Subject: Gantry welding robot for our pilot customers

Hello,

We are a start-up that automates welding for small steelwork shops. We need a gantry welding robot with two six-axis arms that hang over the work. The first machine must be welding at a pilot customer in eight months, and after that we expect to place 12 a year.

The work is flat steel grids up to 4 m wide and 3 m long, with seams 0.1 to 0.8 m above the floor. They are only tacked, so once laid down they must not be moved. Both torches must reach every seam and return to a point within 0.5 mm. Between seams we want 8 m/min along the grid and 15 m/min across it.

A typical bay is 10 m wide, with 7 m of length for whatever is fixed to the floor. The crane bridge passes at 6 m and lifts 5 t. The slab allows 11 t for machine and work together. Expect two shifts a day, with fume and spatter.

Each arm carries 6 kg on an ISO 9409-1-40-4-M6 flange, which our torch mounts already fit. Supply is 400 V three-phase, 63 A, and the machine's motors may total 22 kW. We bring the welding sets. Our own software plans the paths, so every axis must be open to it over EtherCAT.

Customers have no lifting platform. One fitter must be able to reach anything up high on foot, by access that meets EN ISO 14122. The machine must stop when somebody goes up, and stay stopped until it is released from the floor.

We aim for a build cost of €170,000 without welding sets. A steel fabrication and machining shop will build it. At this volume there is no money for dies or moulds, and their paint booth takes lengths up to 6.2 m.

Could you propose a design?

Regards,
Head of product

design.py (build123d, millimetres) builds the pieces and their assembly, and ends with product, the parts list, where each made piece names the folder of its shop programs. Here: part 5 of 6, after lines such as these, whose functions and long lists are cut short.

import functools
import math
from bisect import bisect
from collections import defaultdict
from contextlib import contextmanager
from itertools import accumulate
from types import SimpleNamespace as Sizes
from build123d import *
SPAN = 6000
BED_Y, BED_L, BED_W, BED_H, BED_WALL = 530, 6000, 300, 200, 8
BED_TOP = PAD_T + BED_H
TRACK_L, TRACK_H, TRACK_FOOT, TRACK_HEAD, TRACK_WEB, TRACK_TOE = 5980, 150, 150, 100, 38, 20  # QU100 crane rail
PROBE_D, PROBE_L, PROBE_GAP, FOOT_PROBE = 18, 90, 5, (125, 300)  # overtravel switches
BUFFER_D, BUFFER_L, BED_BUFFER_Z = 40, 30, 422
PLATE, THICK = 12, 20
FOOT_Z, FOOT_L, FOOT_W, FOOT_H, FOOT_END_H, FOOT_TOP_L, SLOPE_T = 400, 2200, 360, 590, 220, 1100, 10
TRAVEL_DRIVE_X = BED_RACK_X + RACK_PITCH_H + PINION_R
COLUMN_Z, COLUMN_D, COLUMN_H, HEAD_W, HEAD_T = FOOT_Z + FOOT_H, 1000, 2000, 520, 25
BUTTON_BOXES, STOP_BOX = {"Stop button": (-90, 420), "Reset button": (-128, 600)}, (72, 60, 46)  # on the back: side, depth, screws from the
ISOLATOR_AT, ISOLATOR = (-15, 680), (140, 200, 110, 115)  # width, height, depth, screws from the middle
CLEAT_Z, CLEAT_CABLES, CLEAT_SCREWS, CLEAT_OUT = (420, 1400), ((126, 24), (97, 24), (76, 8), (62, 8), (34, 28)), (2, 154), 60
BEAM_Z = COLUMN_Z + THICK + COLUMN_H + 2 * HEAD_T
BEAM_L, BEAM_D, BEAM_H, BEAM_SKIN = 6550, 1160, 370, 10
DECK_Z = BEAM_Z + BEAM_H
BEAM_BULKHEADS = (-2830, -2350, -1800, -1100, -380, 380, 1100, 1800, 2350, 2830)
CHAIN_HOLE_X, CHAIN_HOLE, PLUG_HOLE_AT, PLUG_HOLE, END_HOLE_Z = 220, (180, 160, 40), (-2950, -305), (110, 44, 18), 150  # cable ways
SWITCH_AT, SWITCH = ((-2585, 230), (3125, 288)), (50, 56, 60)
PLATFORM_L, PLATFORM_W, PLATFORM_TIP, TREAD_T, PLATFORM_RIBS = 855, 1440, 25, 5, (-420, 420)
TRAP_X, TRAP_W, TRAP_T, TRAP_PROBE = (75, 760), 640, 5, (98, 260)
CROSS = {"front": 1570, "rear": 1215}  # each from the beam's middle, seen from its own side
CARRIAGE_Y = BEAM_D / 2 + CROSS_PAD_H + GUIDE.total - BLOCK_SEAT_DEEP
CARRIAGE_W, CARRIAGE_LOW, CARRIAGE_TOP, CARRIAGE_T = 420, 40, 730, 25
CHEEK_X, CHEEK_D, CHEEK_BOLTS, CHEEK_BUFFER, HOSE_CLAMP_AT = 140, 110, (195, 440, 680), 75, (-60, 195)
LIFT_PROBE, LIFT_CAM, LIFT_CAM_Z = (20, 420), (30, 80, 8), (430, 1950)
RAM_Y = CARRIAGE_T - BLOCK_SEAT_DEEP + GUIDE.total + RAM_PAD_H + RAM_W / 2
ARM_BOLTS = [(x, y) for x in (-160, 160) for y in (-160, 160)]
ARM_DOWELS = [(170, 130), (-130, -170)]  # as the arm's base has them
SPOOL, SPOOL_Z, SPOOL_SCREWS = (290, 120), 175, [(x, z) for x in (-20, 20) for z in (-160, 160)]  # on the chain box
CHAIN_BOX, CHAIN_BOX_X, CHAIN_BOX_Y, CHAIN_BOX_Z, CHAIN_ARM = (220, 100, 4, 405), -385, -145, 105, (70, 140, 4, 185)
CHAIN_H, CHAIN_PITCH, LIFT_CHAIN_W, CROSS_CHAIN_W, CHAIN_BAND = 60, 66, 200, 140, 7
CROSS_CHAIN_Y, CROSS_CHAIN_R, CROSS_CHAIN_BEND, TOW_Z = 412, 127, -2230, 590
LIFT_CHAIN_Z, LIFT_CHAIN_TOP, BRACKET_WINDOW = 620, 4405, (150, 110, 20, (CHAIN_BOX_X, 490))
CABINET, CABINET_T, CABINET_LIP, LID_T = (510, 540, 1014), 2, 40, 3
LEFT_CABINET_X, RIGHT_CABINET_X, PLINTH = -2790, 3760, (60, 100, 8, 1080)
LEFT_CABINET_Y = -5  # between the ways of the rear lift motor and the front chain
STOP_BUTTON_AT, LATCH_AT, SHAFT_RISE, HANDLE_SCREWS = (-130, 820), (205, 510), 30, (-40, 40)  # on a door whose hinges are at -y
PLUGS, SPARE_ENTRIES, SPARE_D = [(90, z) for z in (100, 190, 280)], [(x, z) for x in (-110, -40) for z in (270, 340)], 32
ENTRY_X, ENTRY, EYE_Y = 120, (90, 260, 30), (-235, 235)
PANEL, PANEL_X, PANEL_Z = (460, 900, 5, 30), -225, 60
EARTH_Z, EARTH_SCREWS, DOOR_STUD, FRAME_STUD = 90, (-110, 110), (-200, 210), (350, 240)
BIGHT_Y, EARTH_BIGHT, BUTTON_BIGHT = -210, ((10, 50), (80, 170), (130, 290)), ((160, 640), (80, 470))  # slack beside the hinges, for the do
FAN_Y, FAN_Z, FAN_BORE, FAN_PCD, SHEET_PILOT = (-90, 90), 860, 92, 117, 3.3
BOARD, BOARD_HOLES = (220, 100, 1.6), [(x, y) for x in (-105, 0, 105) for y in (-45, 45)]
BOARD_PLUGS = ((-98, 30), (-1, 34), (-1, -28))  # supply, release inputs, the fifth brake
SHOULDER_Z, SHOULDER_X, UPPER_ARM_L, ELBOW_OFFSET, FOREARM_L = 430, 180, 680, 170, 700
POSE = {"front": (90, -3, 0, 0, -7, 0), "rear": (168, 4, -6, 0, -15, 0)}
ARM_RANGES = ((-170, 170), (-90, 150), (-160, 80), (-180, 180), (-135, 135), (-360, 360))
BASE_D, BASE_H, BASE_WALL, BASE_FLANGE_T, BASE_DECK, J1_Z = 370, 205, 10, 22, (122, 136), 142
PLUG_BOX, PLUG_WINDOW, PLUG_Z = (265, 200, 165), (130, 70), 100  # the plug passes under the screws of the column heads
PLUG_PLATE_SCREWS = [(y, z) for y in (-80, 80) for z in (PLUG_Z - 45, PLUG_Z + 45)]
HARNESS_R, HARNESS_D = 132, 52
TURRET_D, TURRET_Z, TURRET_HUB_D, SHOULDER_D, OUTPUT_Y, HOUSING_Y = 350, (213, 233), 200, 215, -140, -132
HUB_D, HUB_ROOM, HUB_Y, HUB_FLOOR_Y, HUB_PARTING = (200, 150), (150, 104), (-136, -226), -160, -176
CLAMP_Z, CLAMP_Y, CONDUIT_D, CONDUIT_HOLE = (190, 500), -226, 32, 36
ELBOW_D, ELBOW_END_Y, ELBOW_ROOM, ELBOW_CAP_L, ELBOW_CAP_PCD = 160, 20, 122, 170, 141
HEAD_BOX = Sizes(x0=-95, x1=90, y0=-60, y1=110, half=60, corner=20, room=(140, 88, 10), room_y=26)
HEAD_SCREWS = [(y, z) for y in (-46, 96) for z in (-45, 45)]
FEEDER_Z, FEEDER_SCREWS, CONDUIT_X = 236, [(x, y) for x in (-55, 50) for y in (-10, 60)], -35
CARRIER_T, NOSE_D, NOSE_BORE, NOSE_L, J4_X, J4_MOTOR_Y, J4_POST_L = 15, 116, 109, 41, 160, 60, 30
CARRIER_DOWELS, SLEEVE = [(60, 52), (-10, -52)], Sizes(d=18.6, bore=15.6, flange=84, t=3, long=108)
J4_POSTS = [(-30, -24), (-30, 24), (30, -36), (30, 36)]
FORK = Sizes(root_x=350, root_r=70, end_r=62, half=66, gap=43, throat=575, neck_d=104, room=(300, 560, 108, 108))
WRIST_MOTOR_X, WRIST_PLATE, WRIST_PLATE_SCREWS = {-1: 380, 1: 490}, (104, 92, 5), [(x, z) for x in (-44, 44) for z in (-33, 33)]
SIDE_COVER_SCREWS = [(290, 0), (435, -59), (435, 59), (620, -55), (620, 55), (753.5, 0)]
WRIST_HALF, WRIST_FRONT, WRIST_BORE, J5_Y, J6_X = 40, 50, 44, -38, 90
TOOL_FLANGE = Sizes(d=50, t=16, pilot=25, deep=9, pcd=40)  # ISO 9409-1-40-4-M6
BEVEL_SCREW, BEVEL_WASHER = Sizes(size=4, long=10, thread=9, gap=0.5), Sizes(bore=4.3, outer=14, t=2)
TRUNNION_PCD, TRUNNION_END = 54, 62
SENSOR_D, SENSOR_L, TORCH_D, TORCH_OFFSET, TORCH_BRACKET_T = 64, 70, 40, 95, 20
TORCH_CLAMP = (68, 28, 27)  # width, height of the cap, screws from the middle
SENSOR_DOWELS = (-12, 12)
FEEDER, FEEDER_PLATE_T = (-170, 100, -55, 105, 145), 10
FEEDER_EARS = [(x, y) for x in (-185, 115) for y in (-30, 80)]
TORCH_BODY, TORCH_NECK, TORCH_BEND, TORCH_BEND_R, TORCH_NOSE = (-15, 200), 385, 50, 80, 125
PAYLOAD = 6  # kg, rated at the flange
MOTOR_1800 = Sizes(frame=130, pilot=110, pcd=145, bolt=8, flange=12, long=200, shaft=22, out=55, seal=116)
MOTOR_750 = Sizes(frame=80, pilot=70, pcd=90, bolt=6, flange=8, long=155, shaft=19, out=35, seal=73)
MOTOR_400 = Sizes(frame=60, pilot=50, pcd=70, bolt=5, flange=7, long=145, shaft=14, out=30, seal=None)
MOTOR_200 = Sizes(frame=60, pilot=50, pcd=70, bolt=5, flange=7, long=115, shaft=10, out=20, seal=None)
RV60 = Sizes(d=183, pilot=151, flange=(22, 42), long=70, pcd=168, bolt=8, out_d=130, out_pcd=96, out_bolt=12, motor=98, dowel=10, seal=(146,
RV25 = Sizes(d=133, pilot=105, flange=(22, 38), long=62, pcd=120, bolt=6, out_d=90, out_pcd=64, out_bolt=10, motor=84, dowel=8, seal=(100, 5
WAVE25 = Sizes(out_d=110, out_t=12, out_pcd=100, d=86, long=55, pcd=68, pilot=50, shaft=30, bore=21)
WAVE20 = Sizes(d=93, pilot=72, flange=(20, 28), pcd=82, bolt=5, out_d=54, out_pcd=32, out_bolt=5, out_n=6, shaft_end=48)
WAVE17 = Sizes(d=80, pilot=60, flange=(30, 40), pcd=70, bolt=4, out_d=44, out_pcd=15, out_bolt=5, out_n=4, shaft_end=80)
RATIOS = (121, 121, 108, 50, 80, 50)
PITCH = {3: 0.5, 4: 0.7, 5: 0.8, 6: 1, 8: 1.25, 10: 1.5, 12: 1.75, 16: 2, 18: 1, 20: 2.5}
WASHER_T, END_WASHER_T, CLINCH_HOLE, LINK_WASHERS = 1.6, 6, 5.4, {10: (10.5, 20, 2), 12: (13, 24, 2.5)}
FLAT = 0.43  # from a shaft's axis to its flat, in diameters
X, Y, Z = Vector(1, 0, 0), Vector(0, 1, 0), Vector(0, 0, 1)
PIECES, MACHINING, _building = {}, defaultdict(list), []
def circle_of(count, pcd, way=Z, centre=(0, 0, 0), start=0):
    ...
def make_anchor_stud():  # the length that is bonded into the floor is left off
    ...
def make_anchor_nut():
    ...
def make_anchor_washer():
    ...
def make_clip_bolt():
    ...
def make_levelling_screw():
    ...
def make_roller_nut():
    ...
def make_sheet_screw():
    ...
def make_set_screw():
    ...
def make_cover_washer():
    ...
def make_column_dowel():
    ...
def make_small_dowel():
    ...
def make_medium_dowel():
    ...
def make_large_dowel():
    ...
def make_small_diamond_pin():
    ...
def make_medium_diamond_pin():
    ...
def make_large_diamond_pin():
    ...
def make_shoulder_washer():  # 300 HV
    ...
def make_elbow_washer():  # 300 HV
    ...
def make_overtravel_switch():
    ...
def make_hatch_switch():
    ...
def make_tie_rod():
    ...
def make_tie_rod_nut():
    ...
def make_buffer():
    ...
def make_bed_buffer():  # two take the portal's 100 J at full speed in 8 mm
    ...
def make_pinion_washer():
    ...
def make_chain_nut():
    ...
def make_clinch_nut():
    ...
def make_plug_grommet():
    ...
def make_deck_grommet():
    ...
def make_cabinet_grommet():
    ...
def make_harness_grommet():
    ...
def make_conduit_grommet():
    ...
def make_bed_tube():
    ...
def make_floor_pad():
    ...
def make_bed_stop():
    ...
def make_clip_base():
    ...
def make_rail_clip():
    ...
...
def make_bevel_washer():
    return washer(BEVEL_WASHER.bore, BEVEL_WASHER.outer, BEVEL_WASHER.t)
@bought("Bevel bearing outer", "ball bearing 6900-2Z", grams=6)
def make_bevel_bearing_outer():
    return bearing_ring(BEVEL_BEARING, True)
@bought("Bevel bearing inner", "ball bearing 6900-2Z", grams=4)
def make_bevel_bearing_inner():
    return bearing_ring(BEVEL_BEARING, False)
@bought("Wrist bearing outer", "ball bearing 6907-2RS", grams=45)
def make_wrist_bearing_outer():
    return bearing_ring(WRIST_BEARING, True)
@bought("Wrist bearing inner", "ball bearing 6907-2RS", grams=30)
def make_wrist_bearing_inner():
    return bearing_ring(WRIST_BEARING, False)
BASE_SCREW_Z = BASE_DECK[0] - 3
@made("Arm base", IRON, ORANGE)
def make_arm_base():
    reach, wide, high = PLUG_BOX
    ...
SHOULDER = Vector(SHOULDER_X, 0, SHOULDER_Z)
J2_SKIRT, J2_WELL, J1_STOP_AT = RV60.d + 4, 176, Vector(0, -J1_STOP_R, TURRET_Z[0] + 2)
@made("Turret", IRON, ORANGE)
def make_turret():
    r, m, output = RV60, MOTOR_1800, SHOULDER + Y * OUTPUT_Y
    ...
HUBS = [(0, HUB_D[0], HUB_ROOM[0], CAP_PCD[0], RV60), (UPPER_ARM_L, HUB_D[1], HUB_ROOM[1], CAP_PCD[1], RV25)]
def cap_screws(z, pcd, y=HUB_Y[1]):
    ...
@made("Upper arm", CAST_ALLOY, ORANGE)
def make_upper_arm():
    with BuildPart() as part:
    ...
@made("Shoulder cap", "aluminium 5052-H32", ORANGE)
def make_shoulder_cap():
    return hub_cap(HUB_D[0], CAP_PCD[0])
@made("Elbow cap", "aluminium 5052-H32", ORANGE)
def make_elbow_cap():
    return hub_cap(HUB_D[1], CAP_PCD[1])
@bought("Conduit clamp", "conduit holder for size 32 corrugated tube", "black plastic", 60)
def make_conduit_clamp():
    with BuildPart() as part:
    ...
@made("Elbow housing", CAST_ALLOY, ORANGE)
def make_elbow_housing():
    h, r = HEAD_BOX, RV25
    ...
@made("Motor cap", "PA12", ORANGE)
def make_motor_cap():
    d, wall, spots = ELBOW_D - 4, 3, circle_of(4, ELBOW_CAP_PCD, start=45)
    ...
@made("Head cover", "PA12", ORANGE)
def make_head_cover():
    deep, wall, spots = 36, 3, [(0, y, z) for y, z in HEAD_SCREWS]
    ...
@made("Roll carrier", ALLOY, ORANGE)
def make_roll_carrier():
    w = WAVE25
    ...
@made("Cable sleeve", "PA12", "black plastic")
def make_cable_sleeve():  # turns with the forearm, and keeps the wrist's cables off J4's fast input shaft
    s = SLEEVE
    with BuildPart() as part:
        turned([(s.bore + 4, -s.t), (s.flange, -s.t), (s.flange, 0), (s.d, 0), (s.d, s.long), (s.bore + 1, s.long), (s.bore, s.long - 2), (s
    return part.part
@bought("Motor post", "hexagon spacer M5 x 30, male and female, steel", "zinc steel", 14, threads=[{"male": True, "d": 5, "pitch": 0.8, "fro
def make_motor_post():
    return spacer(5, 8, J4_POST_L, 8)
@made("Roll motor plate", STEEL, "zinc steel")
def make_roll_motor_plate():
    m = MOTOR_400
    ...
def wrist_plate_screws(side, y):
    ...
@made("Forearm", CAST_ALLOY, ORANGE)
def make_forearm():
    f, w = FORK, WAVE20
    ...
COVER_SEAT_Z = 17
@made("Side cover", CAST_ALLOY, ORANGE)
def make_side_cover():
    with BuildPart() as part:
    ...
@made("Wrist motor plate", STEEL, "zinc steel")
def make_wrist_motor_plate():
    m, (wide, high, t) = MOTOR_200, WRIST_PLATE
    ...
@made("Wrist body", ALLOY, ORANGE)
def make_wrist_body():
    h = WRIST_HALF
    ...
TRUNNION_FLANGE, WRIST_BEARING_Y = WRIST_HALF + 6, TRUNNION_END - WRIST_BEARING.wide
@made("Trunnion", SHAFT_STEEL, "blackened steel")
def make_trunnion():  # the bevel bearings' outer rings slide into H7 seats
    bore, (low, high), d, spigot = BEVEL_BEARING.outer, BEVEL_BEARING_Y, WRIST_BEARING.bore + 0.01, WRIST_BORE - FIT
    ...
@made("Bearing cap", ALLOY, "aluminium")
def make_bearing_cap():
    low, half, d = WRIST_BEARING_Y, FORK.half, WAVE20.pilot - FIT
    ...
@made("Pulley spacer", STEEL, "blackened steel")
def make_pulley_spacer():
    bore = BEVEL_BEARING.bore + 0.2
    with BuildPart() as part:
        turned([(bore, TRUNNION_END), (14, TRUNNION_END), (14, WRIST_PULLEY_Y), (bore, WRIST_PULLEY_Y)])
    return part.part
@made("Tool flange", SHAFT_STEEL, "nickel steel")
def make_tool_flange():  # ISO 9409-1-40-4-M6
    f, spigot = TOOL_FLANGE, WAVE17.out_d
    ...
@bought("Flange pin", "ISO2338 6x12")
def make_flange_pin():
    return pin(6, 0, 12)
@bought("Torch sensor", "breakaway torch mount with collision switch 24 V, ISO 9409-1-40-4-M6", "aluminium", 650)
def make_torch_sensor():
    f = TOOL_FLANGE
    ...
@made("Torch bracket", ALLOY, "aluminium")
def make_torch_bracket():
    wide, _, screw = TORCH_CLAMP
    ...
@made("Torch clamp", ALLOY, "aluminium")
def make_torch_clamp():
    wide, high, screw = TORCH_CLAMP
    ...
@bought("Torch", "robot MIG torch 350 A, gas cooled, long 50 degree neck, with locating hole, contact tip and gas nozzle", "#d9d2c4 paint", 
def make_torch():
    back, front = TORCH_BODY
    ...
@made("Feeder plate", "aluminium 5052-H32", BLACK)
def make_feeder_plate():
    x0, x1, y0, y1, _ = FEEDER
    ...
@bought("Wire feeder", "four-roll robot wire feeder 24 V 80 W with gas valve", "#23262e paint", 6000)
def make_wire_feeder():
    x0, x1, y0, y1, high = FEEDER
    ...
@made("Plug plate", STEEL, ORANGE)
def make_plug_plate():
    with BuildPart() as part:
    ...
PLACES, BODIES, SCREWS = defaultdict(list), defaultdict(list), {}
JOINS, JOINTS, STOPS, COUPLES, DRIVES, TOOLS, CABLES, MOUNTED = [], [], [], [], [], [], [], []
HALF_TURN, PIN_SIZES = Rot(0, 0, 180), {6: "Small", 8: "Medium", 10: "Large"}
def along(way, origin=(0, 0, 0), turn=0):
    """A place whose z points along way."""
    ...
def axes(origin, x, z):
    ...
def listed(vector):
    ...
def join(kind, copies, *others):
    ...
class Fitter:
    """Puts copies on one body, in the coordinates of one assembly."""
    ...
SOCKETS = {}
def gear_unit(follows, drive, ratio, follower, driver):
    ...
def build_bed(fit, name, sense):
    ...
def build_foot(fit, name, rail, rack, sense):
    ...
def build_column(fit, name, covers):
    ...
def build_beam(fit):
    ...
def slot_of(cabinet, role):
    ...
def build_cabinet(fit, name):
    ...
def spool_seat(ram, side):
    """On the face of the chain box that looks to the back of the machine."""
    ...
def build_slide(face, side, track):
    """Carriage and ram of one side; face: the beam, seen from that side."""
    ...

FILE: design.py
def cycloid_joint(fit, joint, link, reducer, r, motor, m, turn, ratio):
    """The reducer's case and the motor on one casting; the output face is z = 0."""
    rotor = joint + " rotor"
    case, output, pinion = fit.copy(reducer, Location()), link.copy(reducer + " output", Location()), fit.copy(reducer + " input", Location(), rotor)
    size = reducer.split()[0]
    with fit.aside(joint + " reducer", -Z, 100):
        fit.step([case, output, pinion], Z, 0)
        fit.put(size + " case ring", (0, 0, r.seal[1]), way=None, in_place="wound")
    fit.screws(r.bolt, {8: 35, 6: 25}[r.bolt], -Z, circle_of(12, r.pcd, Z, (0, 0, r.flange[0]), 15))
    fit.put(size + " motor ring", (0, 0, r.motor + 0.75), travel=20)
    for name, at in zip(("Grease nipple", "Drain plug"), circle_of(2, r.ports, Z, (0, 0, r.motor), -90 if turn == 90 else 90)):  # the nipple is clear of the motor's socket
        fit.put(name, at, travel=90)
    parts = fit.moved(Pos(0, 0, r.motor)).motor(motor, m, rotor, turn)
    link.diamond_pin(r.dowel, -Z, *clocking_pin(r, Z, Z * 20), Z * 20, [output], 25)
    gear_unit(rotor, joint, ratio, pinion, output)
    return parts


def bolt_link(fit, r, washer_name, length, z):
    """The upper arm to a reducer's output, on hardened washers."""
    spots = circle_of(6, r.out_pcd, Y, (0, HUB_FLOOR_Y, z))
    fit.put(washer_name, *[along(-Y, p) for p in spots], way=-Y, travel=70)
    fit.screws(r.out_bolt, length, -Y, [p - Y * LINK_WASHERS[r.out_bolt][2] for p in spots])


def fit_pulley(fit, name, z, bore, way=Z):
    """Slid onto its shaft, and held by a set screw on the flat."""
    wheel = fit.put(name, (0, 0, z), way=way, travel=25)
    fit.put("Set screw", along(X, (FLAT * bore + 8, 0, z + PULLEY_W / 2)), way=X, travel=25)
    return wheel


def belt_drive(fit, name, follows, drive, follower, driver, place):
    COUPLES.append({"follows": follows, "drive": drive, "between": [driver, follower], "belt": fit.put(name, place, way=None, in_place="wound")[0]})


def build_wrist(forearm, wrist, flange, names, motors):
    """Axes 5 and 6, in the fork."""
    j5, j6, f = names[4], names[5], FORK
    wrist.put("Wrist body", way=X)
    pitch = forearm.moved(along(-Y, (FOREARM_L, J5_Y, 0)))
    case = pitch.copy("Pitch reducer", Location())
    output = wrist.copy("Pitch reducer output", along(-Y, (0, J5_Y, 0)))
    generator = pitch.copy("Pitch reducer input", Location(), j5 + " input")
    pitch.step([case, output, generator], Z, 40)
    pitch.screws(WAVE20.bolt, 22, Z, circle_of(6, WAVE20.pcd, Z, (0, 0, WAVE20.flange[1]), 30))
    wrist.screws(WAVE20.out_bolt, 16, Y, circle_of(WAVE20.out_n, WAVE20.out_pcd, -Y, (0, J5_Y + 8, 0)))
    pitch.joint(j5 + " input", j5 + " input")
    gear_unit(j5 + " input", j5, -RATIOS[4], generator, output)

    nose = wrist.moved(along(-X, (J6_X, 0, 0)))
    with nose.aside(j6 + " reducer", -Z, 90):
        case, output, wave = nose.copy("Flange reducer", Location()), flange.copy("Flange reducer output", along(-X, (J6_X, 0, 0))), nose.copy("Flange reducer input", Location(), j6 + " input")
        nose.step([case, output, wave], Z, 0)
        spindle = nose.moved(Location(), j6 + " input")
        gear = spindle.put("Bevel gear", Pos(0, 0, J6_X) * Rot(180, 0, 0), travel=20)
        spindle.put("Bevel washer", (0, 0, WAVE17.shaft_end), travel=10)
        spindle.screws(BEVEL_SCREW.size, BEVEL_SCREW.long, Z, [(0, 0, WAVE17.shaft_end + BEVEL_WASHER.t)])  # tightened to 3 N m
    nose.screws(WAVE17.bolt, 20, -Z, circle_of(6, WAVE17.pcd, Z, (0, 0, WAVE17.flange[0]), 30))
    nose.joint(j6 + " input", j6 + " input")
    gear_unit(j6 + " input", j6, -RATIOS[5], wave, output)

    hub, shaft = wrist.moved(along(Y)), j6 + " bevel"
    with hub.aside(j6 + " trunnion", Z, 80):
        trunnion = hub.put("Trunnion")
        bearing = [("Bevel bearing outer", None), ("Bevel bearing inner", shaft)]
        with hub.aside(j6 + " pinion", -Z, 60):  # each bearing is pressed on by its inner ring, with the pinion's head on the anvil
            pinion = hub.moved(Location(), shaft).put("Bevel pinion")
            _, first = hub.unit(bearing, Pos(0, 0, BEVEL_BEARING_Y[0]), travel=60)
        _, second = hub.unit(bearing, Pos(0, 0, BEVEL_BEARING_Y[1]), travel=35)
    join("press", [first, second], pinion)
    hub.screws(4, 14, Z, circle_of(4, TRUNNION_PCD, Z, (0, 0, TRUNNION_FLANGE), 45))
    _, inner = hub.unit([("Wrist bearing outer", forearm.body), ("Wrist bearing inner", None)], Pos(0, 0, WRIST_BEARING_Y), travel=45)
    join("press", [inner], trunnion)
    cap = forearm.moved(along(Y, (FOREARM_L, 0, 0)))
    cap.put("Bearing cap", travel=45)
    cap.screws(5, 12, Z, circle_of(4, WAVE20.pcd, Z, (0, 0, f.half + 4), 45))
    hub.moved(Location(), shaft).put("Pulley spacer", travel=30)
    hub.joint(shaft, shaft)
    gear_unit(shaft, j6 + " input", 1, pinion[0], gear[0])  # a matched pair of loose bevel gears, whose pinion also turns with axis 5

    driven = {-1: pitch.moved(Pos(0, 0, J5_Y), j5 + " input"), 1: hub.moved(Location(), shaft)}
    for side, joint, band in ((-1, j5, "Pitch belt"), (1, j6, "Flange belt")):
        way, rotor, end = Y * side, joint + " rotor", driven[side]
        wheel = fit_pulley(end, "Wrist pulley", WRIST_PULLEY_Y, MOTOR_200.shaft)
        seat_at = forearm.moved(along(way, (WRIST_MOTOR_X[side], side * f.half, 0)))
        with seat_at.aside(joint + " motor", Z, 130):
            seat_at.put("Wrist motor plate")
            mount = seat_at.moved(Rot(180, 0, 0))
            motors[joint] = mount.motor("Wrist motor", MOTOR_200, rotor, 90)
            small = fit_pulley(mount.moved(Location(), rotor), "Wrist pulley", f.half - WRIST_PULLEY_Y - PULLEY_W, MOTOR_200.shaft, -Z)
        forearm.screws(5, 14, way, wrist_plate_screws(side, f.half + WRIST_PLATE[2]))
        belt_drive(seat_at, band, rotor, end.body, small[0], wheel[0], Pos(0, 0, WRIST_PULLEY_Y - f.half))
        forearm.put("Side cover", along(way, (0, side * f.half, 0)), way=way, travel=40)
        forearm.screws(4, 25, way, [(x, side * (f.half + COVER_SEAT_Z), z) for x, z in SIDE_COVER_SCREWS])
    face = flange.moved(along(X, (J6_X, 0, 0)))
    face.put("Tool flange", travel=20)
    face.screws(5, 16, Z, circle_of(4, WAVE17.out_pcd, Z, (0, 0, TOOL_FLANGE.t - TOOL_FLANGE.deep)))


def build_forearm(elbow, forearm, wrist, flange, names, motors):
    """Axis 4 on its carrier, with all that it turns."""
    j4, w = names[3], WAVE25
    forearm.put("Forearm")
    build_wrist(forearm, wrist, flange, names, motors)
    roll = elbow.moved(along(-X, (J4_X, 0, ELBOW_OFFSET)))
    case, output, wave = roll.copy("Roll reducer", Location()), forearm.copy("Roll reducer output", along(-X, (J4_X, 0, 0))), roll.copy("Roll reducer input", Location(), j4 + " input")
    forearm.put("Cable sleeve", along(-X, (J4_X, 0, 0)), way=-X, travel=20)
    roll.step([case, output, wave], Z, SLEEVE.long + 5)
    forearm.screws(4, 20, -X, circle_of(8, w.out_pcd, X, (J4_X - w.out_t, 0, 0), 22.5))
    carrier = elbow.moved(Pos(HEAD_BOX.x1, 0, ELBOW_OFFSET))
    carrier.put("Roll carrier", way=-X, travel=120)
    carrier.screws(5, 22, -X, circle_of(6, w.pcd, X))
    wheel = fit_pulley(roll.moved(Location(), j4 + " input"), "Hollow shaft pulley", J4_PULLEY_Z, w.shaft)
    carrier.put("Motor post", *[along(-X, (0, y, z)) for y, z in J4_POSTS], way=-X, travel=12)
    rotor, back = j4 + " rotor", -J4_POST_L - 5
    with carrier.aside(j4 + " motor", -X, 40):
        carrier.put("Roll motor plate", (back, 0, 0))
        mount = carrier.moved(along(-X, (back, J4_MOTOR_Y, 0)))
        motors[j4] = mount.motor("Roll motor", MOTOR_400, rotor, 180)
        small = fit_pulley(mount.moved(Location(), rotor), "Roll motor pulley", J4_PULLEY_Z - J4_X + HEAD_BOX.x1 + back, MOTOR_400.shaft, -Z)
    carrier.screws(5, 14, -X, [(back, y, z) for y, z in J4_POSTS])
    belt_drive(roll, "Roll belt", rotor, j4 + " input", small[0], wheel[0], Pos(0, 0, J4_PULLEY_Z))
    roll.joint(j4 + " input", j4 + " input")
    gear_unit(j4 + " input", j4, -RATIOS[3], wave, output)


def build_torch(flange):
    f = TOOL_FLANGE
    face, plate = flange.moved(along(X, (J6_X + f.t, 0, 0))), f"Tool flange-{len(PLACES['Tool flange'])}"
    join("press", face.put("Flange pin", (f.pcd / 2, 0, -7), travel=15), [plate])
    face.put("Torch sensor", travel=20)
    face.screws(6, 16, Z, circle_of(4, f.pcd, Z, (0, 0, 8), 45))
    holder = face.moved(Pos(0, 0, SENSOR_L) * HALF_TURN)
    with holder.aside(f"torch holder on {plate}", Z, 20):
        saddle = holder.put("Torch bracket")
        holder.locators(6, -Z, [(x, 0, 12) for x in SENSOR_DOWELS], saddle)
        holder.dowels(6, Y, [(0, TORCH_OFFSET - TORCH_D / 2 - 15, TORCH_BRACKET_T / 2)], saddle)
    holder.screws(5, 30, Z, circle_of(4, 44, Z, (0, 0, TORCH_BRACKET_T)))
    grip = holder.moved(Pos(0, TORCH_OFFSET, 0))
    torch = grip.put("Torch", way=Y, travel=40)
    join("clamp", torch, saddle + grip.put("Torch clamp", way=Y, travel=40))
    grip.screws(6, 40, Y, [(x, TORCH_CLAMP[1], TORCH_BRACKET_T / 2) for x in (-TORCH_CLAMP[2], TORCH_CLAMP[2])])
    TOOLS.append({"on": plate, "at": face.point(), "payload_kg": PAYLOAD})
    return grip


def build_arm(ram, side):
    """Hangs under the ram, with its plugs toward the beam."""
    q, names, motors = POSE[side], [f"{side} J{k}" for k in range(1, 7)], {}
    base = ram.moved(axes((0, 0, 0), -Y, -Z))
    turret = base.moved(Rot(0, 0, q[0]), side + " turret")
    upper = turret.moved(Pos(SHOULDER) * Rot(0, q[1], 0), side + " upper arm")
    elbow = upper.moved(Pos(0, 0, UPPER_ARM_L) * Rot(0, q[2], 0), side + " elbow")
    forearm = elbow.moved(Pos(0, 0, ELBOW_OFFSET) * Rot(q[3], 0, 0), side + " forearm")
    wrist = forearm.moved(Pos(FOREARM_L, 0, 0) * Rot(0, q[4], 0), side + " wrist")
    flange = wrist.moved(Rot(q[5], 0, 0), side + " flange")
    links = [base, turret, upper, elbow, forearm, wrist, flange]
    pivots = [(Z, (0, 0, J1_Z)), (Y, SHOULDER + Y * OUTPUT_Y), (Y, (0, OUTPUT_Y, UPPER_ARM_L)), (X, (J4_X, 0, ELBOW_OFFSET)), (Y, (FOREARM_L, 0, 0)), (X, (J6_X, 0, 0))]
    for name, parent, child, (axis, at), (low, high), angle in zip(names, links, links[1:], pivots, ARM_RANGES, q):
        parent.joint(name, child.body, axis, at, range=[low - angle, high - angle])

    base.locators(10, Z, [(x, y, -THICK) for x, y in ARM_DOWELS], [f"Ram flange-{len(PLACES['Ram flange'])}"])
    with base.aside(side + " arm", Z, 100):
        casting = base.put("Arm base")
        join("press", base.put("Harness grommet", (-HARNESS_R, 0, BASE_DECK[1]), travel=90), casting)
        with turret.aside(side + " turret"):
            casting = turret.put("Turret")
            join("press", turret.put("Harness grommet", (-HARNESS_R, 0, TURRET_Z[1]), travel=30), casting)
            turret.put("Swivel stop", along(-Z, J1_STOP_AT), way=-Z, travel=20)
            motors[names[0]] = cycloid_joint(turret.moved(Pos(0, 0, J1_Z)), names[0], base.moved(Pos(0, 0, J1_Z)), "Large reducer", RV60, "Large motor", MOTOR_1800, 180, RATIOS[0])
            motors[names[1]] = cycloid_joint(turret.moved(along(Y, SHOULDER + Y * OUTPUT_Y)), names[1], upper.moved(along(Y, Y * OUTPUT_Y)), "Large reducer", RV60, "Large motor", MOTOR_1800, 90, RATIOS[1])
        base.screws(RV60.out_bolt, 45, -Z, circle_of(6, RV60.out_pcd, Z, (0, 0, BASE_SCREW_Z)))
        upper.put("Upper arm", way=-Y, travel=40)
        bolt_link(upper, RV60, "Shoulder washer", 45, 0)
        with elbow.aside(side + " elbow", Y, 40):
            housing = elbow.put("Elbow housing")
            join("press", elbow.put("Conduit grommet", along(-Y, (CONDUIT_X, HEAD_BOX.y0, ELBOW_OFFSET)), way=-Y, travel=20), housing)
            motors[names[2]] = cycloid_joint(elbow.moved(along(Y, Y * OUTPUT_Y)), names[2], upper.moved(along(Y, (0, OUTPUT_Y, UPPER_ARM_L))), "Elbow reducer", RV25, "Elbow motor", MOTOR_750, -90, RATIOS[2])
            elbow.put("Motor cap", along(Y, Y * ELBOW_END_Y), way=Y, travel=100)
            elbow.screws(4, 16, Y, circle_of(4, ELBOW_CAP_PCD, Y, Y * (ELBOW_END_Y + 8), 45))
            elbow.locators(6, X, [(HEAD_BOX.x1 - 12, y, ELBOW_OFFSET + z) for y, z in CARRIER_DOWELS], housing)
            with elbow.aside(side + " forearm", X, 200):
                build_forearm(elbow, forearm, wrist, flange, names, motors)
            elbow.screws(6, 25, X, [(HEAD_BOX.x1 + CARRIER_T, y, ELBOW_OFFSET + z) for y, z in HEAD_SCREWS], singly=True)
            elbow.put("Head cover", (HEAD_BOX.x0, 0, ELBOW_OFFSET), way=-X, travel=30)
            elbow.put("Cover washer", *[along(-X, (HEAD_BOX.x0 - 8, y, ELBOW_OFFSET + z)) for y, z in HEAD_SCREWS], way=-X, travel=35)
            elbow.screws(6, 20, -X, [(HEAD_BOX.x0 - 8 - WASHER_T, y, ELBOW_OFFSET + z) for y, z in HEAD_SCREWS])
        bolt_link(upper, RV25, "Elbow washer", 40, UPPER_ARM_L)
        for (z, _, _, pcd, _), cap, turn in zip(HUBS, ("Shoulder cap", "Elbow cap"), (0, 180)):
            upper.put(cap, Pos(0, HUB_Y[1], z) * Rot(0, turn, 0), way=-Y, travel=20)
            upper.screws(4, 12, -Y, cap_screws(z, pcd, HUB_Y[1] - 4))
        upper.put("Conduit clamp", *[(0, CLAMP_Y, z) for z in CLAMP_Z], way=-Y, travel=20)
        upper.screws(6, 20, -Y, [(0, CLAMP_Y - 8, z) for z in CLAMP_Z])
        plate = base.moved(along(-X, (-PLUG_BOX[0], 0, PLUG_Z)))
        with plate.aside(side + " plug plate", Z, 30):
            plate.put("Plug plate")
            plate.put("Heavy plug", (0, 0, 4), travel=20)
            plate.screws(5, 12, -Z, [(-48, 0, 0), (48, 0, 0)])
        base.screws(5, 12, -X, [(-PLUG_BOX[0] - 4, y, z) for y, z in PLUG_PLATE_SCREWS])
    base.screws(16, 40, Z, [(x, y, BASE_FLANGE_T - 2) for x, y in ARM_BOLTS], singly=True)

    shelf = elbow.moved(Pos(0, 0, FEEDER_Z + FEEDER_PLATE_T))
    shelf.put("Feeder plate", (0, 0, -FEEDER_PLATE_T), travel=30)
    shelf.screws(6, 20, Z, [(x, y, 0) for x, y in FEEDER_SCREWS])
    shelf.put("Wire feeder", travel=30)
    shelf.screws(6, 16, Z, [(x, y, 7) for x, y in FEEDER_EARS])
    grip = build_torch(flange)
    ratings = ((580, 1500, 170), (580, 1500, 170), (200, 600, 180), (39, 98, 350), (34, 74, 350), (15, 34, 550))
    for name, (rated, peak, speed) in zip(names, ratings):
        DRIVES.append({"joint": name, "by": motors[name], "rated": rated, "peak": peak, "speed": speed, "brake": True, **({"with": names[4]} if name == names[5] else {})})
    return Sizes(base=base, turret=turret, upper=upper, elbow=elbow, forearm=forearm, wrist=wrist, flange=flange, shelf=shelf, grip=grip, names=names)


def build_gantry():
    ground, portal = Fitter("floor"), Fitter("portal")
    beds = {name: build_bed(ground.moved(Pos(k * SPAN / 2, BED_Y, 0) * Rot(0, 0, 90 - 90 * k)), name + " bed", k) for name, k in (("right", 1), ("left", -1))}
    feet = {name: build_foot(portal.moved(Pos(k * SPAN / 2, 0, FOOT_Z) * Rot(0, 0, 90 - 90 * k)), name, *beds[name][:2], k) for name, k in (("right", 1), ("left", -1))}
    build_column(portal.moved(Pos(SPAN / 2, 0, COLUMN_Z)), "right", [(-1, 0, 0), (1, 0, 0), (1, 1, -125)])
    build_column(portal.moved(Pos(-SPAN / 2, 0, COLUMN_Z)), "left", [(1, 0, 0), (1, 1, 0)])
    beam = portal.moved(Pos(0, 0, BEAM_Z))
    tracks = build_beam(beam)
    plinth_z = DECK_Z + TREAD_T
    portal.put("Plinth", *[(x, 0, plinth_z + PLINTH[1] / 2) for x in RIGHT_PLINTHS], weld=["Cabinet deck-1"])
    cabinets = {"rear": portal.moved(Pos(LEFT_CABINET_X, LEFT_CABINET_Y, DECK_Z)), **{name: portal.moved(Pos(RIGHT_CABINET_X, k * CABINET_W / 2, plinth_z + PLINTH[1]) * HALF_TURN) for name, k in (("front", -1), ("mains", 1))}}
    doors = {name: build_cabinet(box, name) for name, box in cabinets.items()}

    reach = BED_L / 2 - BUFFER_L - FOOT_L / 2
    ground.joint("travel", "portal", Y, (SPAN / 2, 0, BED_TOP + TRACK_H), "slide", range=[BED_Y - reach, BED_Y + reach], lifts_off=True)
    far_end, near_end = feet["right"][0]
    STOPS.extend({"joint": "travel", "at": BED_Y + k * reach, "between": [end, buffer]} for k, end, buffer in zip((-1, 1), (near_end, far_end), beds["right"][2]))
    DRIVES.extend({"joint": "travel", "by": motor, "rated": 8000, "peak": 16000, "speed": 167, "brake": True} for _, motor in feet.values())  # master and slave
    sides = {side: build_slide(beam.moved(turn), side, tracks[side]) for side, turn in zip(CROSS, (Location(), HALF_TURN))}
    ground.put("Workpiece", (*GRID_AT, 0), way=-Y, travel=3000)
    wire_gantry(ground, beam, cabinets, doors, sides)
    return sides


# ======== Cables

HOSE, SERVO_LEAD, SIGNAL_LEAD, EARTH_LEAD = "black rubber", "#b4483c plastic", "grey plastic", "#7bb32e plastic"
LANE_Z = END_HOLE_Z


def way_point(fit, at, heading=None):
    return fit.body, Vector(*fit.point(at)), heading and Vector(*fit.way(heading)).normalized()


def cable(d, finish, *points):
    """Where a point has no heading, the cable runs on evenly between its neighbours."""
    through = []
    for k, (body, at, heading) in enumerate(points):
        legs = [(b[1] - a[1]) / (b[1] - a[1]).length ** 1.5 for a, b in zip(points[max(k - 1, 0):], points[max(k - 1, 0) + 1:k + 2])]
        through.append([body, [round(v, 1) for v in at], [round(v, 3) for v in (heading or sum(legs, Vector()).normalized())]])
    CABLES.append({"d": d, "finish": finish, "through": through})


def turned_round(points):
    return [(body, at, heading and -heading) for body, at, heading in points[::-1]]


def into_motor(rotor, heading, lead=40):
    """The last two points, into the side or the end of its socket; heading: in the motor's own axes."""
    fit, m = SOCKETS[rotor]
    end = socket_tip(m) if heading.X else socket_tip(m) - X * m.frame * 0.1 - heading * m.frame * 0.13
    return [way_point(fit, end - heading * lead, heading), way_point(fit, end, heading)]


def terminal(cabinet, role, dz=0):
    return slot_of(cabinet, role) + Vector(MODULES[GEAR[cabinet][role][0]][2] + 14, 0, dz)


def cabinet_link(fit, d, finish, start, end):
    bow = Vector(max(start.X, end.X) + 6 * d + 20, (start.Y + end.Y) / 2, (start.Z + end.Z) / 2)
    cable(d, finish, way_point(fit, start, X), way_point(fit, bow, Vector(0, (end - start).Y, (end - start).Z)), way_point(fit, end, -X))


def out_of_cabinet(fit, start, lane, x=0):
    """From a terminal down through the floor."""
    return [way_point(fit, start, X), way_point(fit, (ENTRY_X + x, (start.Y + lane) / 2, start.Z - 90)), way_point(fit, (ENTRY_X + x, lane, 20), -Z), way_point(fit, (ENTRY_X + x, lane, -25), -Z)]


def into_beam(beam, cabinets, name, start, lane, x=0):
    """From a cabinet to the beam's inside, heading for the middle; gives the points and the y of their lane."""
    points = out_of_cabinet(cabinets[name], start, lane, x)
    if name == "rear":
        return points + [way_point(beam, (LEFT_CABINET_X + ENTRY_X + 200, lane, LANE_Z), X)], lane
    y = math.copysign(CABINET_W / 2 - 110, points[-1][1].Y) - lane
    return points + [way_point(beam, (RIGHT_CABINET_X - ENTRY_X - x, points[-1][1].Y, BEAM_H - 20), -Z), way_point(beam, (BEAM_L / 2 + 40, y, LANE_Z), -X), way_point(beam, (BEAM_L / 2 - 60, y, LANE_Z), -X)], y


def between_cabinets(beam, cabinets, side, d, finish, start, end, lane, x):
    """From the mains cabinet to one side's."""
    feed, _ = into_beam(beam, cabinets, "mains", start, lane, x)
    if side == "rear":
        return cable(d, finish, *feed, *turned_round(into_beam(beam, cabinets, side, end, 100, x)[0]))
    up, under = turned_round(out_of_cabinet(cabinets[side], end, -100, x)), RIGHT_CABINET_X - ENTRY_X - x
    cable(d, finish, *feed[:5], way_point(beam, (under, 0, 220), -Y), way_point(beam, (under, up[0][1].Y, BEAM_H - 20), Z), *up)


def through_cross_chain(beam, s, side, y, lane):
    """Along the beam, up through the deck and round the chain to the tow arm."""
    run = upper_run(side)
    if side == "front":
        start = [way_point(beam, (1000, y, LANE_Z), -X), way_point(s.deck, (CHAIN_HOLE_X + 160, lane + 60, LANE_Z - BEAM_H + 40)), way_point(s.deck, (CHAIN_HOLE_X, lane, -5), Vector(-1, 0, 1))]
    else:
        start = [way_point(beam, (-700, y, LANE_Z), X), way_point(s.deck, (-60, lane - 40, LANE_Z - BEAM_H), X), way_point(s.deck, (CHAIN_HOLE_X + 70, lane, -100), Z), way_point(s.deck, (CHAIN_HOLE_X, lane, -5), Vector(-1, 0, 1))]
    lower = [way_point(s.deck, (x, lane, CHAIN_H / 2), -X) for x in (40, -500)]
    return start + lower + [way_point(s.towed, (x, lane, z)) for x, z in run[:1] + run[1:14:3] + run[16:-2:4]] + [way_point(s.towed, (run[-1][0], lane, run[-1][1]), X)]


def through_lift_chain(s, side, lane, dz):
    """From the tow arm through the bracket's window, over the chain and out of the ram's box."""
    run, window_z = carriage_run(), BRACKET_WINDOW[3][1] + dz
    turn = [way_point(s.carriage, (-300 + lane, 150, 580 + dz))] if side == "front" else [way_point(s.carriage, (-120, CARRIAGE_Y - CROSS_CHAIN_Y - 20, TOW_Z + 35), -X)]
    return [*turn, way_point(s.hung, (lane, 0, window_z), Vector(0, -1, -0.1)), way_point(s.hung, (lane, NEAR_RUN_Y, run[0][1]), Z),
            *[way_point(s.hung, (lane, *run[1 + k]), Z.rotate(Axis.X, 15 * k)) for k in range(0, 13, 3)], way_point(s.lifted, (lane, FAR_RUN_Y + RAM_Y, CHAIN_MOVING.Z + 100), -Z), way_point(s.lifted, (lane, FAR_RUN_Y + RAM_Y, CHAIN_BOX_Z + 10), -Z)]

def wire_arm(arm, side):
    j, swivel = [name + " rotor" for name in arm.names], POSE[side][0]
    round_hub = lambda fit, angle, z, heading=Z: way_point(fit, Vector(-HARNESS_R - 4, 0, z).rotate(Axis.Z, angle), heading.rotate(Axis.Z, angle))
    outlet, head = (-HARNESS_R, 0, TURRET_Z[1] + 12), Vector(CONDUIT_X, HEAD_BOX.y0 + 22, ELBOW_OFFSET)
    # The six leads lie side by side as a flat harness, which rolls round a bight between base and turret; its two runs add up to 240 degrees
    out, back, low, high = 120 + swivel / 2, 120 - swivel / 2, BASE_DECK[1] + 7, TURRET_Z[0] - 11
    bight = [*[round_hub(arm.base, 16 + (out - 29) * k / 4, low, -Y) for k in range(5)], round_hub(arm.base, out, (low + high) / 2), *[round_hub(arm.turret, angle, high, Y) for angle in (back - 13, *[back / 2] * (back > 60), 14)]]
    cable(10, HOSE, way_point(arm.base, (-PLUG_BOX[0] - 4, 0, PLUG_Z), X), way_point(arm.base, (-170, 20, PLUG_Z - 20)), round_hub(arm.base, 0, sum(BASE_DECK) / 2 - 8), *bight,
          round_hub(arm.turret, 0, sum(TURRET_Z) / 2), way_point(arm.turret, outlet, Z))
    cable(10, HOSE, way_point(arm.turret, outlet, Z), way_point(arm.turret, (-HARNESS_R - 14, 8, 330), Z), *into_motor(j[0], -X, 16))
    cable(10, HOSE, way_point(arm.turret, outlet, Z), way_point(arm.turret, (-95, 85, 280)), way_point(arm.turret, (60, 115, 275), X), *into_motor(j[1], -X, 20))
    clamp_y = CLAMP_Y - 33
    cable(CONDUIT_D, HOSE, way_point(arm.turret, outlet, Vector(0, -0.6, 1)), way_point(arm.turret, (-100, -125, 285)), way_point(arm.turret, (30, -265, 310)), way_point(arm.upper, (-25, clamp_y - 30, 0)),
          *[way_point(arm.upper, (0, clamp_y, z + dz), Z) for z in CLAMP_Z for dz in (-30, 30)], way_point(arm.upper, (-70, clamp_y - 55, UPPER_ARM_L + 30)),
          way_point(arm.elbow, (CONDUIT_X - 10, -215, ELBOW_OFFSET - 12)), way_point(arm.elbow, head - Y * 40, Y), way_point(arm.elbow, head, Y))
    cable(7, HOSE, way_point(arm.elbow, head, Y), way_point(arm.elbow, (-5, -16, ELBOW_OFFSET - 35)), way_point(arm.elbow, (0, -20, 85), -Z), way_point(arm.elbow, (0, 6, 49), Y), *into_motor(j[2], Z, 12))
    cable(6, HOSE, way_point(arm.elbow, head, Y), *into_motor(j[3], -X, 12))
    for rotor, k in ((j[4], -1), (j[5], 1)):
        shaft = [way_point(arm.elbow, (x, 0, ELBOW_OFFSET + 4 * k), X) for x in (30, HEAD_BOX.x1)] + [way_point(arm.forearm, (J4_X + 20, 0, 4 * k), X)]
        past = [way_point(arm.forearm, (WRIST_MOTOR_X[-1] - 35, -10, 40), X), way_point(arm.forearm, (WRIST_MOTOR_X[-1] + 35, -10, 40), X)] * (k > 0)
        cable(6, HOSE, way_point(arm.elbow, head, Y), *shaft, way_point(arm.forearm, (FORK.room[0] - 10, -4 * k, 24 * k)), *past, *into_motor(rotor, -Y, 25))
    socket = Vector(FEEDER[1] + 45, (FEEDER[2] + FEEDER[3]) / 2, 70)
    loop = [(arm.elbow, (330, 15, 400)), (arm.forearm, (590, -25, 375)), (arm.forearm, (735, -70, 290)), (arm.wrist, (55, -120, 70)), (arm.wrist, (50, -100, -70))]
    cable(30, HOSE, way_point(arm.shelf, socket, X), *[way_point(*p) for p in loop], way_point(arm.grip, (0, 0, TORCH_BODY[0] - 20), Z))
    cable(5, SERVO_LEAD, way_point(arm.shelf, socket + Vector(-45, 40, 0), X), *[way_point(fit, Vector(*p) + Z * 24 + X * 12) for fit, p in loop[:4]], way_point(arm.flange, (J6_X + TOOL_FLANGE.t + 25, 0, SENSOR_D / 2), -Z))


def down_the_arm(s, side, apart=0):
    """From the slack for the swivel, under the ram, to the feeder; apart: how far beside the hose pack."""
    arm, slack = s.arm, [(-190, 330, -350), (-120, 560, -830), (-60, 440, -680), (-60, 340, -410)] if side == "front" else [(145, 290, -1000), (70, 310, -330), (220, 230, -235)]
    slack = slack if side == "front" or not apart else [(-190, 330, -350), (0, 320, -800), *slack[1:]]
    return [*[way_point(s.ram, Vector(*p) + X * apart) for p in slack], way_point(arm.turret, (60, 215, 480 + apart)), way_point(arm.upper, (-50, 110 + apart, 230)), way_point(arm.upper, (-160, 70 + apart, 470)),
            way_point(arm.elbow, (-235, 25 + apart, 150)), way_point(arm.shelf, (FEEDER[0] - 70, 25 + apart, 60)), way_point(arm.shelf, (FEEDER[0], 25 + apart, 78), X)]


def down_the_column(ground, beam, n):
    """Through the right column's cleats to a bight on the floor, long enough for the whole travel."""
    x, y, apart = SPAN / 2 + CLEAT_CABLES[n][0], COLUMN_D / 2 + CLEAT_OUT - 22, 35 * n
    cleats = [way_point(beam, (x, y, COLUMN_Z + THICK - BEAM_Z + z + dz), -Z) for z in CLEAT_Z[::-1] for dz in (40, -40)]
    floor = [(3560, 1500 + apart), (3800, 2050 + apart), (4200 + apart, 1900), (4480 + apart, BED_Y + y)]
    return [way_point(beam, (3340, 610 + apart, -70)), *cleats, way_point(beam, (3380, 880 + apart, 650 - BEAM_Z)), *[way_point(ground, (*at, 15)) for at in floor]]


def past_left_cabinet(beam, cabinets, name, start, lane, x):
    """From a cabinet to the beam's left end."""
    points, y = into_beam(beam, cabinets, name, start, lane, x)
    return points[:-1 if name == "rear" else None] + [way_point(beam, (-SPAN / 2 + 170, y, LANE_Z), -X)]


def wire_cabinet(box, door, name):
    """Earth, fans, stop button, and the links from module to module."""
    at, hand = functools.partial(terminal, name), HAND[name]
    earth, core = lambda y: Vector(PANEL_X + 10, hand * y, EARTH_Z), at("breaker", -30)
    cable(7, EARTH_LEAD, way_point(box, core, X), way_point(box, (50, core.Y, core.Z - 90), -Z), way_point(box, (50, hand * 120, EARTH_Z + 60), -Z), way_point(box, (-40, hand * 90, EARTH_Z), -X), way_point(box, earth(90), -X))
    bight = lambda points, *headings: [way_point(box, (x, hand * BIGHT_Y, z), heading) for (x, z), heading in zip(points, headings)]
    cable(5, EARTH_LEAD, way_point(box, earth(-30), X), *bight(EARTH_BIGHT, X, Z, X), way_point(door, (DOOR_X - 16, hand * DOOR_STUD[0], DOOR_STUD[1]), X))
    cable(5, SIGNAL_LEAD, way_point(door, (DOOR_X + LID_T - 45, hand * STOP_BUTTON_AT[0], STOP_BUTTON_AT[1]), -X), *bight(BUTTON_BIGHT, -Z, -X), way_point(box, at("relay", 36), -X))
    for y in FAN_Y:
        over = [way_point(box, (PANEL_X + 40, y, PANEL_Z + PANEL[1] + 25), -X), way_point(box, (PANEL_X - 18, y, FAN_Z + 70), -Z), way_point(box, (-CABINET_D / 2 - CABINET_T - 2, y, FAN_Z + LID_T), -X)]
        cable(4, SIGNAL_LEAD, way_point(box, at("supply", 50), X), way_point(box, (0, y / 2, 690), Z), *over)
    if name == "mains":
        links = [("breaker", "first contactor", 14), ("first contactor", "second contactor", 14), ("breaker", "control breaker", 10), ("control breaker", "supply", 8),
                 ("supply", "control", 5), ("supply", "relay", 5), ("control", "relay", 5), ("relay", "first contactor", 5), ("relay", "second contactor", 5)]
    else:
        drives = ["breaker", "cross", "lift", "wrist", "arm"] + ["right travel", "left travel"] * (name == "front")
        links = [(a, b, 12) for a, b in zip(drives, drives[1:])] + [("supply", "control", 5), ("supply", "relay", 8), ("control", "cross", 5), ("relay", "cross", 5)]
        for role, (y, z) in zip(("relay", "control", "wrist"), BOARD_PLUGS):  # the brake pairs join the motor cables at the drives; one is drawn
            cabinet_link(box, 6, SIGNAL_LEAD, at(role), Vector(PANEL_X + 20 + BOARD[2], BOARD_AT[0] + y, BOARD_AT[1] + z))
    for a, b, d in links:
        cabinet_link(box, d, SIGNAL_LEAD if d < 6 else HOSE, at(a, -12 if a == "breaker" else 25), at(b, -22))


def wire_portal(ground, beam, cabinets):
    """Mains, the stop circuit and the travel axis."""
    mains, column_z = cabinets["mains"], COLUMN_Z + THICK - BEAM_Z
    feed, (x, _) = down_the_column(ground, beam, 4), CLEAT_CABLES[4]
    gland = lambda k: way_point(beam, (SPAN / 2 + x, COLUMN_D / 2 + CLEAT_OUT - 22, column_z + ISOLATOR_AT[1] + k * ISOLATOR[1] / 2), -Z)
    cable(28, HOSE, gland(-1), *feed[3:])
    cable(28, HOSE, *out_of_cabinet(mains, terminal("mains", "breaker", -45), -100), way_point(beam, (RIGHT_CABINET_X - ENTRY_X, CABINET_W / 2 + 100, 160), -Z), way_point(beam, (3560, 480, 10)), *feed[:3], gland(1))
    cable(7, EARTH_LEAD, way_point(mains, (PANEL_X + 10, 0, EARTH_Z), X), way_point(mains, (ENTRY_X - 60, -40, EARTH_Z), X), way_point(mains, (ENTRY_X + 25, -75, -25), -Z),
          way_point(beam, (RIGHT_CABINET_X - ENTRY_X - 25, FRAME_STUD[0], BEAM_H - 30), -Z), way_point(beam, (BEAM_L / 2 + PLATE + 16, *FRAME_STUD), -X))
    to_column = lambda k, *route: past_left_cabinet(beam, cabinets, *route) if k < 0 else into_beam(beam, cabinets, *route)[0]
    for k, foot in ((1, "right"), (-1, "left")):
        for n, (x, z) in enumerate(BUTTON_BOXES.values()):
            x, z = k * SPAN / 2 + x, column_z + z
            cable(5, SIGNAL_LEAD, *to_column(k, "mains", terminal("mains", "relay", -32), 95 + 8 * k, 12 + 8 * n), way_point(beam, (k * SPAN / 2, 40 + 8 * n, 0), -Z), way_point(beam, (k * SPAN / 2 - 60, 280, z + 140), -Z),
                  way_point(beam, (x, COLUMN_D / 2 - 50, z), Y), way_point(beam, (x, COLUMN_D / 2 + STOP_BOX[1] - 45, z), Y))
        inside = lambda dy: [way_point(beam, (k * (SPAN / 2 + x), k * dy, z), -Z) for x, z in ((50, 0), (80, COLUMN_Z - BEAM_Z + 100), (80, COLUMN_Z - BEAM_Z - 40))]
        cable(14, SERVO_LEAD, *to_column(k, "front", terminal("front", foot + " travel", -50), -70 + 9 * k, 25), *inside(0),
              way_point(beam, (k * (SPAN / 2 + TRAVEL_DRIVE_X), k * 110, COLUMN_Z - BEAM_Z - 150)), *into_motor(foot + " travel rotor", -Z))
        probe_top = Vector(k * (SPAN / 2 + FOOT_PROBE[0]), k * FOOT_PROBE[1], FOOT_Z + THICK + 25 - BEAM_Z)
        cable(5, SIGNAL_LEAD, *to_column(k, "front", terminal("front", "control", -55), -45 + 4 * k, 25), *inside(25), way_point(beam, probe_top + Vector(0, -k * 60, 300)), way_point(beam, probe_top, -Z))
    hatch = Vector(-BEAM_L / 2 - TRAP_PROBE[0], -TRAP_PROBE[1], BEAM_H - 25)
    cable(5, SIGNAL_LEAD, *past_left_cabinet(beam, cabinets, "mains", terminal("mains", "relay", -38), 75, 12), way_point(beam, (-BEAM_L / 2 + 40, hatch.Y, LANE_Z), -X), way_point(beam, (-BEAM_L / 2 - 30, hatch.Y, LANE_Z), -X), way_point(beam, hatch, Z))


def wire_side(ground, beam, cabinets, side, s):
    """One side's feeds, its carriage, ram and arm, and its welding gear."""
    box, k, at = cabinets[side], SIDE_SIGN[side], functools.partial(terminal, side)
    for d, finish, start, end, x in ((14, HOSE, ("second contactor", -45), ("breaker", -28), 0), (8, HOSE, ("control breaker", -28), ("supply", -40), 20), (7, SIGNAL_LEAD, ("relay", -14), ("relay", -36), -18), (6, SIGNAL_LEAD, ("control", -30), ("control", 55), -30)):
        between_cabinets(beam, cabinets, side, d, finish, terminal("mains", *start), at(*end), 40 * k - 20, x)
    along_deck = lambda start, lane, chain_lane, x=0: [*(way := into_beam(beam, cabinets, side, start, lane, x))[0], *through_cross_chain(beam, s, side, way[1], chain_lane * k)]

    over = [(-100, 200, 690), (150, 80, 690), (245, -10, 660), (330, -130, 600), (640, -150, 400), (620, -230, 0), (470, -320, -90)] if side == "front" else [(70, 180, 700), (200, 100, 790), (330, -150, 700), (300, -315, 480)]
    cable(13, SERVO_LEAD, *along_deck(at("cross", -50), 70, -47), *[way_point(s.carriage, p) for p in over], *into_motor(side + " cross rotor", -X))
    cable(14, SERVO_LEAD, *along_deck(at("lift", -50), 40, 44), *into_motor(side + " lift rotor", Y * k))
    x, z = LIFT_PROBE
    cable(5, SIGNAL_LEAD, *along_deck(at("control", -20), -20, 32, -25), way_point(s.carriage, (-230, 150, 520) if side == "front" else (120, 160, 570)), way_point(s.carriage, (x - k * 105, 120, z + 20)), way_point(s.carriage, (x, 60, z), -Y), way_point(s.carriage, (x, 25, z), -Y))
    for x, z in SWITCH_AT:
        route = (side, at("control", -40 - x / 300), -40 + x / 500, -25)
        points, y = into_beam(beam, cabinets, *route)
        inside = points if x > 0 and side == "front" else past_left_cabinet(beam, cabinets, *route) if x > 0 else points + [way_point(beam, (-k * 2400, y, LANE_Z), -X * k)]
        cable(5, SIGNAL_LEAD, *inside, way_point(s.face, (x, -BEAM_D / 2 + 60, z), -Y), way_point(s.face, (x, -BEAM_D / 2, z), -Y))

    # The leads of the two arm drives are joined in the beam to one cable; the third carries the feeder, its gas valve and the torch's collision switch
    leads = []
    for n, (role, d) in enumerate((("arm", 18), ("wrist", 18), ("relay", 10))):
        if side == "front":
            points, y = into_beam(beam, cabinets, side, at(role, -25), 20 - 20 * n)
        else:
            plug, y = Vector(PLUGS[n][0], -CABINET_W / 2, PLUGS[n][1] + LID_T), PLUG_HOLE_AT[1] + 40 * n
            cable(d, HOSE, way_point(box, at(role, -25), X), way_point(box, plug + Y * 60, -Y), way_point(box, plug, -Y))
            drop = [way_point(beam, (PLUG_HOLE_AT[0] + 30 - 30 * n, PLUG_HOLE_AT[1], z), -Z) for z in (BEAM_H + 15, BEAM_H - 40)]
            points = [way_point(box, plug + Vector(-GLAND.X, -GLAND.Z, 0), -X), *drop, way_point(beam, (BEAM_BULKHEADS[0], y, LANE_Z), X)]
        leads.append((points, y))
    (arm_lead, y), (wrist_lead, _), (feeder_lead, feeder_y) = leads
    splice = way_point(beam, (k * 2600, y, LANE_Z), -X * k)
    cable(18, HOSE, *arm_lead, splice)
    cable(18, HOSE, *wrist_lead, splice)
    plug = Vector(-PLUG_BOX[0] - 4 - GLAND.Z, GLAND.X, PLUG_Z)
    cable(26, HOSE, splice, *through_cross_chain(beam, s, side, y, -k * 25), *through_lift_chain(s, side, 35, 15), way_point(s.ram, (-270, -60, 20)), way_point(s.ram, (-235, 200, -45)), way_point(s.arm.base, plug, -Y))
    cable(10, HOSE, *feeder_lead, *through_cross_chain(beam, s, side, feeder_y, k * 22), *through_lift_chain(s, side, -40, 0), way_point(s.ram, (-320, 0, -40)), *down_the_arm(s, side, -20))
    spool = spool_seat(s.ram, side)
    cable(10, HOSE, way_point(spool, (0, 30 - SPOOL[0] / 2, SPOOL[1] / 2), -Y), way_point(spool, (0, -SPOOL[0] / 2 - 60, SPOOL[1] / 2), -Y), way_point(s.ram, (-290, 90, -130)), *down_the_arm(s, side, 20))  # the wire's conduit

    n = (k + 1) // 2
    into_end = lambda y: [way_point(beam, (3480, y + 180, 90)), way_point(beam, (BEAM_L / 2, y, LANE_Z), -X)]
    supply = [*turned_round(down_the_column(ground, beam, n)), *into_end(20 - k * 20), *through_cross_chain(beam, s, side, 0, k * 3)]
    if side == "front":
        way = [*through_lift_chain(s, side, -5, -20), way_point(s.ram, (-290, 0, -20))]
    else:  # it hangs from the carriage in a bight that takes up the lift
        clamp = Vector(CHEEK_X + THICK / 2 + 33, HOSE_CLAMP_AT[0] - CARRIAGE_T, HOSE_CLAMP_AT[1])
        way = [way_point(s.carriage, (80, 160, 620), -Y), way_point(s.carriage, (220, 70, 620)), way_point(s.carriage, (255, -40, 520)), *[way_point(s.carriage, clamp + Z * dz, -Z) for dz in (200, -40)], way_point(s.carriage, (340, -60, -200)), way_point(s.ram, (400, 160, -1000), -Z), way_point(s.ram, (290, 230, -1370))]
    cable(24, HOSE, *supply, *way, *down_the_arm(s, side))
    points, y = into_beam(beam, cabinets, side, at("control", 30), 100, 25)  # the arc interface, with the enable from the brake relay
    out = points[:5] + [way_point(beam, (3560, 330, 40))] if side == "front" else points + turned_round(into_end(y))
    cable(8, SIGNAL_LEAD, *out, *down_the_column(ground, beam, 2 + n))
    work = Vector(GRID_AT[0] + GRID[0] / 2 - 150 + 40 * k, GRID_AT[1] + GRID[1] / 2, 170)  # the welding current's return, under the bed
    cable(16, HOSE, way_point(ground, work, Y), way_point(ground, (work.X + 150, work.Y + 450, 9)), *[way_point(ground, (x, 1850 - 20 * k, 9), X) for x in (2600, 3400)],
          way_point(ground, (3900, 2290 - 20 * k, 9)), way_point(ground, (4450 - 20 * k, 2030, 9)), way_point(ground, (4700 - 20 * k, BED_Y + COLUMN_D / 2, 9)))
    wire_arm(s.arm, side)


def wire_gantry(ground, beam, cabinets, doors, sides):
    for name, box in cabinets.items():
        wire_cabinet(box, doors[name], name)
    wire_portal(ground, beam, cabinets)
    for side, s in sides.items():
        wire_side(ground, beam, cabinets, side, s)


# ======== The product

WELD_POSE, WELD_LIFT, WELD_TRAVEL, SEAM_X, SEAM_Y = (90, 5, -30, 0, -5, 0), {"front": -525, "rear": -380}, GRID_AT[1], 660, 430
READY_POSE = (60, -15, 10, 45, -30, -60)


def arm_move(side, angles):
    return {f"{side} J{k + 1}": angle - drawn for k, (angle, drawn) in enumerate(zip(angles, POSE[side]))}


def show():
    both = lambda angles: {**arm_move("front", angles), **arm_move("rear", angles)}
    return [{"move": {"travel": -900, **both(READY_POSE)}, "seconds": 1.2},
            {"move": {"travel": WELD_TRAVEL, **both(WELD_POSE)}, "seconds": 1.4},
            {"move": {side + " lift": drop for side, drop in WELD_LIFT.items()}, "seconds": 0.7},
            {"move": {"front cross": SEAM_X, "rear cross": -SEAM_X}, "seconds": 1.6, "steady": True},
            {"move": {"travel": WELD_TRAVEL + SEAM_Y, "rear lift": 0, **arm_move("rear", READY_POSE)}, "seconds": 1, "steady": True},
            {"move": {"front lift": 0}, "seconds": 0.5},
            {"move": {"travel": 0, "front cross": 0, "rear cross": 0, **arm_move("front", POSE["front"]), **arm_move("rear", POSE["rear"])}, "seconds": 1.2}]

def piece_list():
    pieces = {name: {"bought": f"ISO4762 M{size}x{length}"} for name, (size, length) in SCREWS.items()}
    for name, (_, entry) in PIECES.items():
        threads = [{"male": False, "d": f.d, "pitch": PITCH[f.d], "from": listed(p), "to": listed(p - f.way * f.depth)} for f in MACHINING[name] if f.kind == "tap" for p in f.points]
        pieces[name] = {**entry, "threads": entry.get("threads", []) + threads} if threads and "bought" in entry else entry
    return pieces


if __name__ == "__main__":
    build_gantry()
    assembly = Compound(children=[
        *[place * make_anchor_stud() for place in PLACES["Anchor stud"]],  # Anchor stud
        *[place * make_anchor_nut() for place in PLACES["Anchor nut"]],  # Anchor nut
        *[place * make_anchor_washer() for place in PLACES["Anchor washer"]],  # Anchor washer
        *[place * make_clip_bolt() for place in PLACES["Clip bolt"]],  # Clip bolt
        *[place * make_levelling_screw() for place in PLACES["Levelling screw"]],  # Levelling screw
        *[place * make_roller_nut() for place in PLACES["Roller nut"]],  # Roller nut
        *[place * make_sheet_screw() for place in PLACES["Sheet screw"]],  # Sheet screw
        *[place * make_set_screw() for place in PLACES["Set screw"]],  # Set screw
        *[place * make_cover_washer() for place in PLACES["Cover washer"]],  # Cover washer
        *[place * make_column_dowel() for place in PLACES["Column dowel"]],  # Column dowel
        *[place * make_small_dowel() for place in PLACES["Small dowel"]],  # Small dowel
        *[place * make_medium_dowel() for place in PLACES["Medium dowel"]],  # Medium dowel
        *[place * make_large_dowel() for place in PLACES["Large dowel"]],  # Large dowel
        *[place * make_small_diamond_pin() for place in PLACES["Small diamond pin"]],  # Small diamond pin
        *[place * make_medium_diamond_pin() for place in PLACES["Medium diamond pin"]],  # Medium diamond pin
        *[place * make_large_diamond_pin() for place in PLACES["Large diamond pin"]],  # Large diamond pin
        *[place * make_shoulder_washer() for place in PLACES["Shoulder washer"]],  # Shoulder washer
        *[place * make_elbow_washer() for place in PLACES["Elbow washer"]],  # Elbow washer
        *[place * make_overtravel_switch() for place in PLACES["Overtravel switch"]],  # Overtravel switch
        *[place * make_hatch_switch() for place in PLACES["Hatch switch"]],  # Hatch switch
        *[place * make_tie_rod() for place in PLACES["Tie rod"]],  # Tie rod
        *[place * make_tie_rod_nut() for place in PLACES["Tie rod nut"]],  # Tie rod nut
        *[place * make_buffer() for place in PLACES["Buffer"]],  # Buffer
        *[place * make_bed_buffer() for place in PLACES["Bed buffer"]],  # Bed buffer
        *[place * make_pinion_washer() for place in PLACES["Pinion washer"]],  # Pinion washer
        *[place * make_chain_nut() for place in PLACES["Chain nut"]],  # Chain nut
        *[place * make_clinch_nut() for place in PLACES["Clinch nut"]],  # Clinch nut
        *[place * make_plug_grommet() for place in PLACES["Plug grommet"]],  # Plug grommet
        *[place * make_deck_grommet() for place in PLACES["Deck grommet"]],  # Deck grommet
        *[place * make_cabinet_grommet() for place in PLACES["Cabinet grommet"]],  # Cabinet grommet
        *[place * make_harness_grommet() for place in PLACES["Harness grommet"]],  # Harness grommet
        *[place * make_conduit_grommet() for place in PLACES["Conduit grommet"]],  # Conduit grommet
        *[place * make_bed_tube() for place in PLACES["Bed tube"]],  # Bed tube
        *[place * make_floor_pad() for place in PLACES["Floor pad"]],  # Floor pad
        *[place * make_bed_stop() for place in PLACES["Bed stop"]],  # Bed stop
        *[place * make_clip_base() for place in PLACES["Clip base"]],  # Clip base
        *[place * make_rail_clip() for place in PLACES["Rail clip"]],  # Rail clip
        *[place * make_rail_chock() for place in PLACES["Rail chock"]],  # Rail chock
        *[place * make_bed_flag() for place in PLACES["Bed flag"]],  # Bed flag
        *[place * make_crane_rail() for place in PLACES["Crane rail"]],  # Crane rail
        *[place * make_rack_ledge() for place in PLACES["Rack ledge"]],  # Rack ledge
        *[place * make_travel_rack() for place in PLACES["Travel rack"]],  # Travel rack
        *[place * make_cross_rack() for place in PLACES["Cross rack"]],  # Cross rack
        *[place * make_middle_rack() for place in PLACES["Middle rack"]],  # Middle rack
        *[place * make_lift_rack() for place in PLACES["Lift rack"]],  # Lift rack
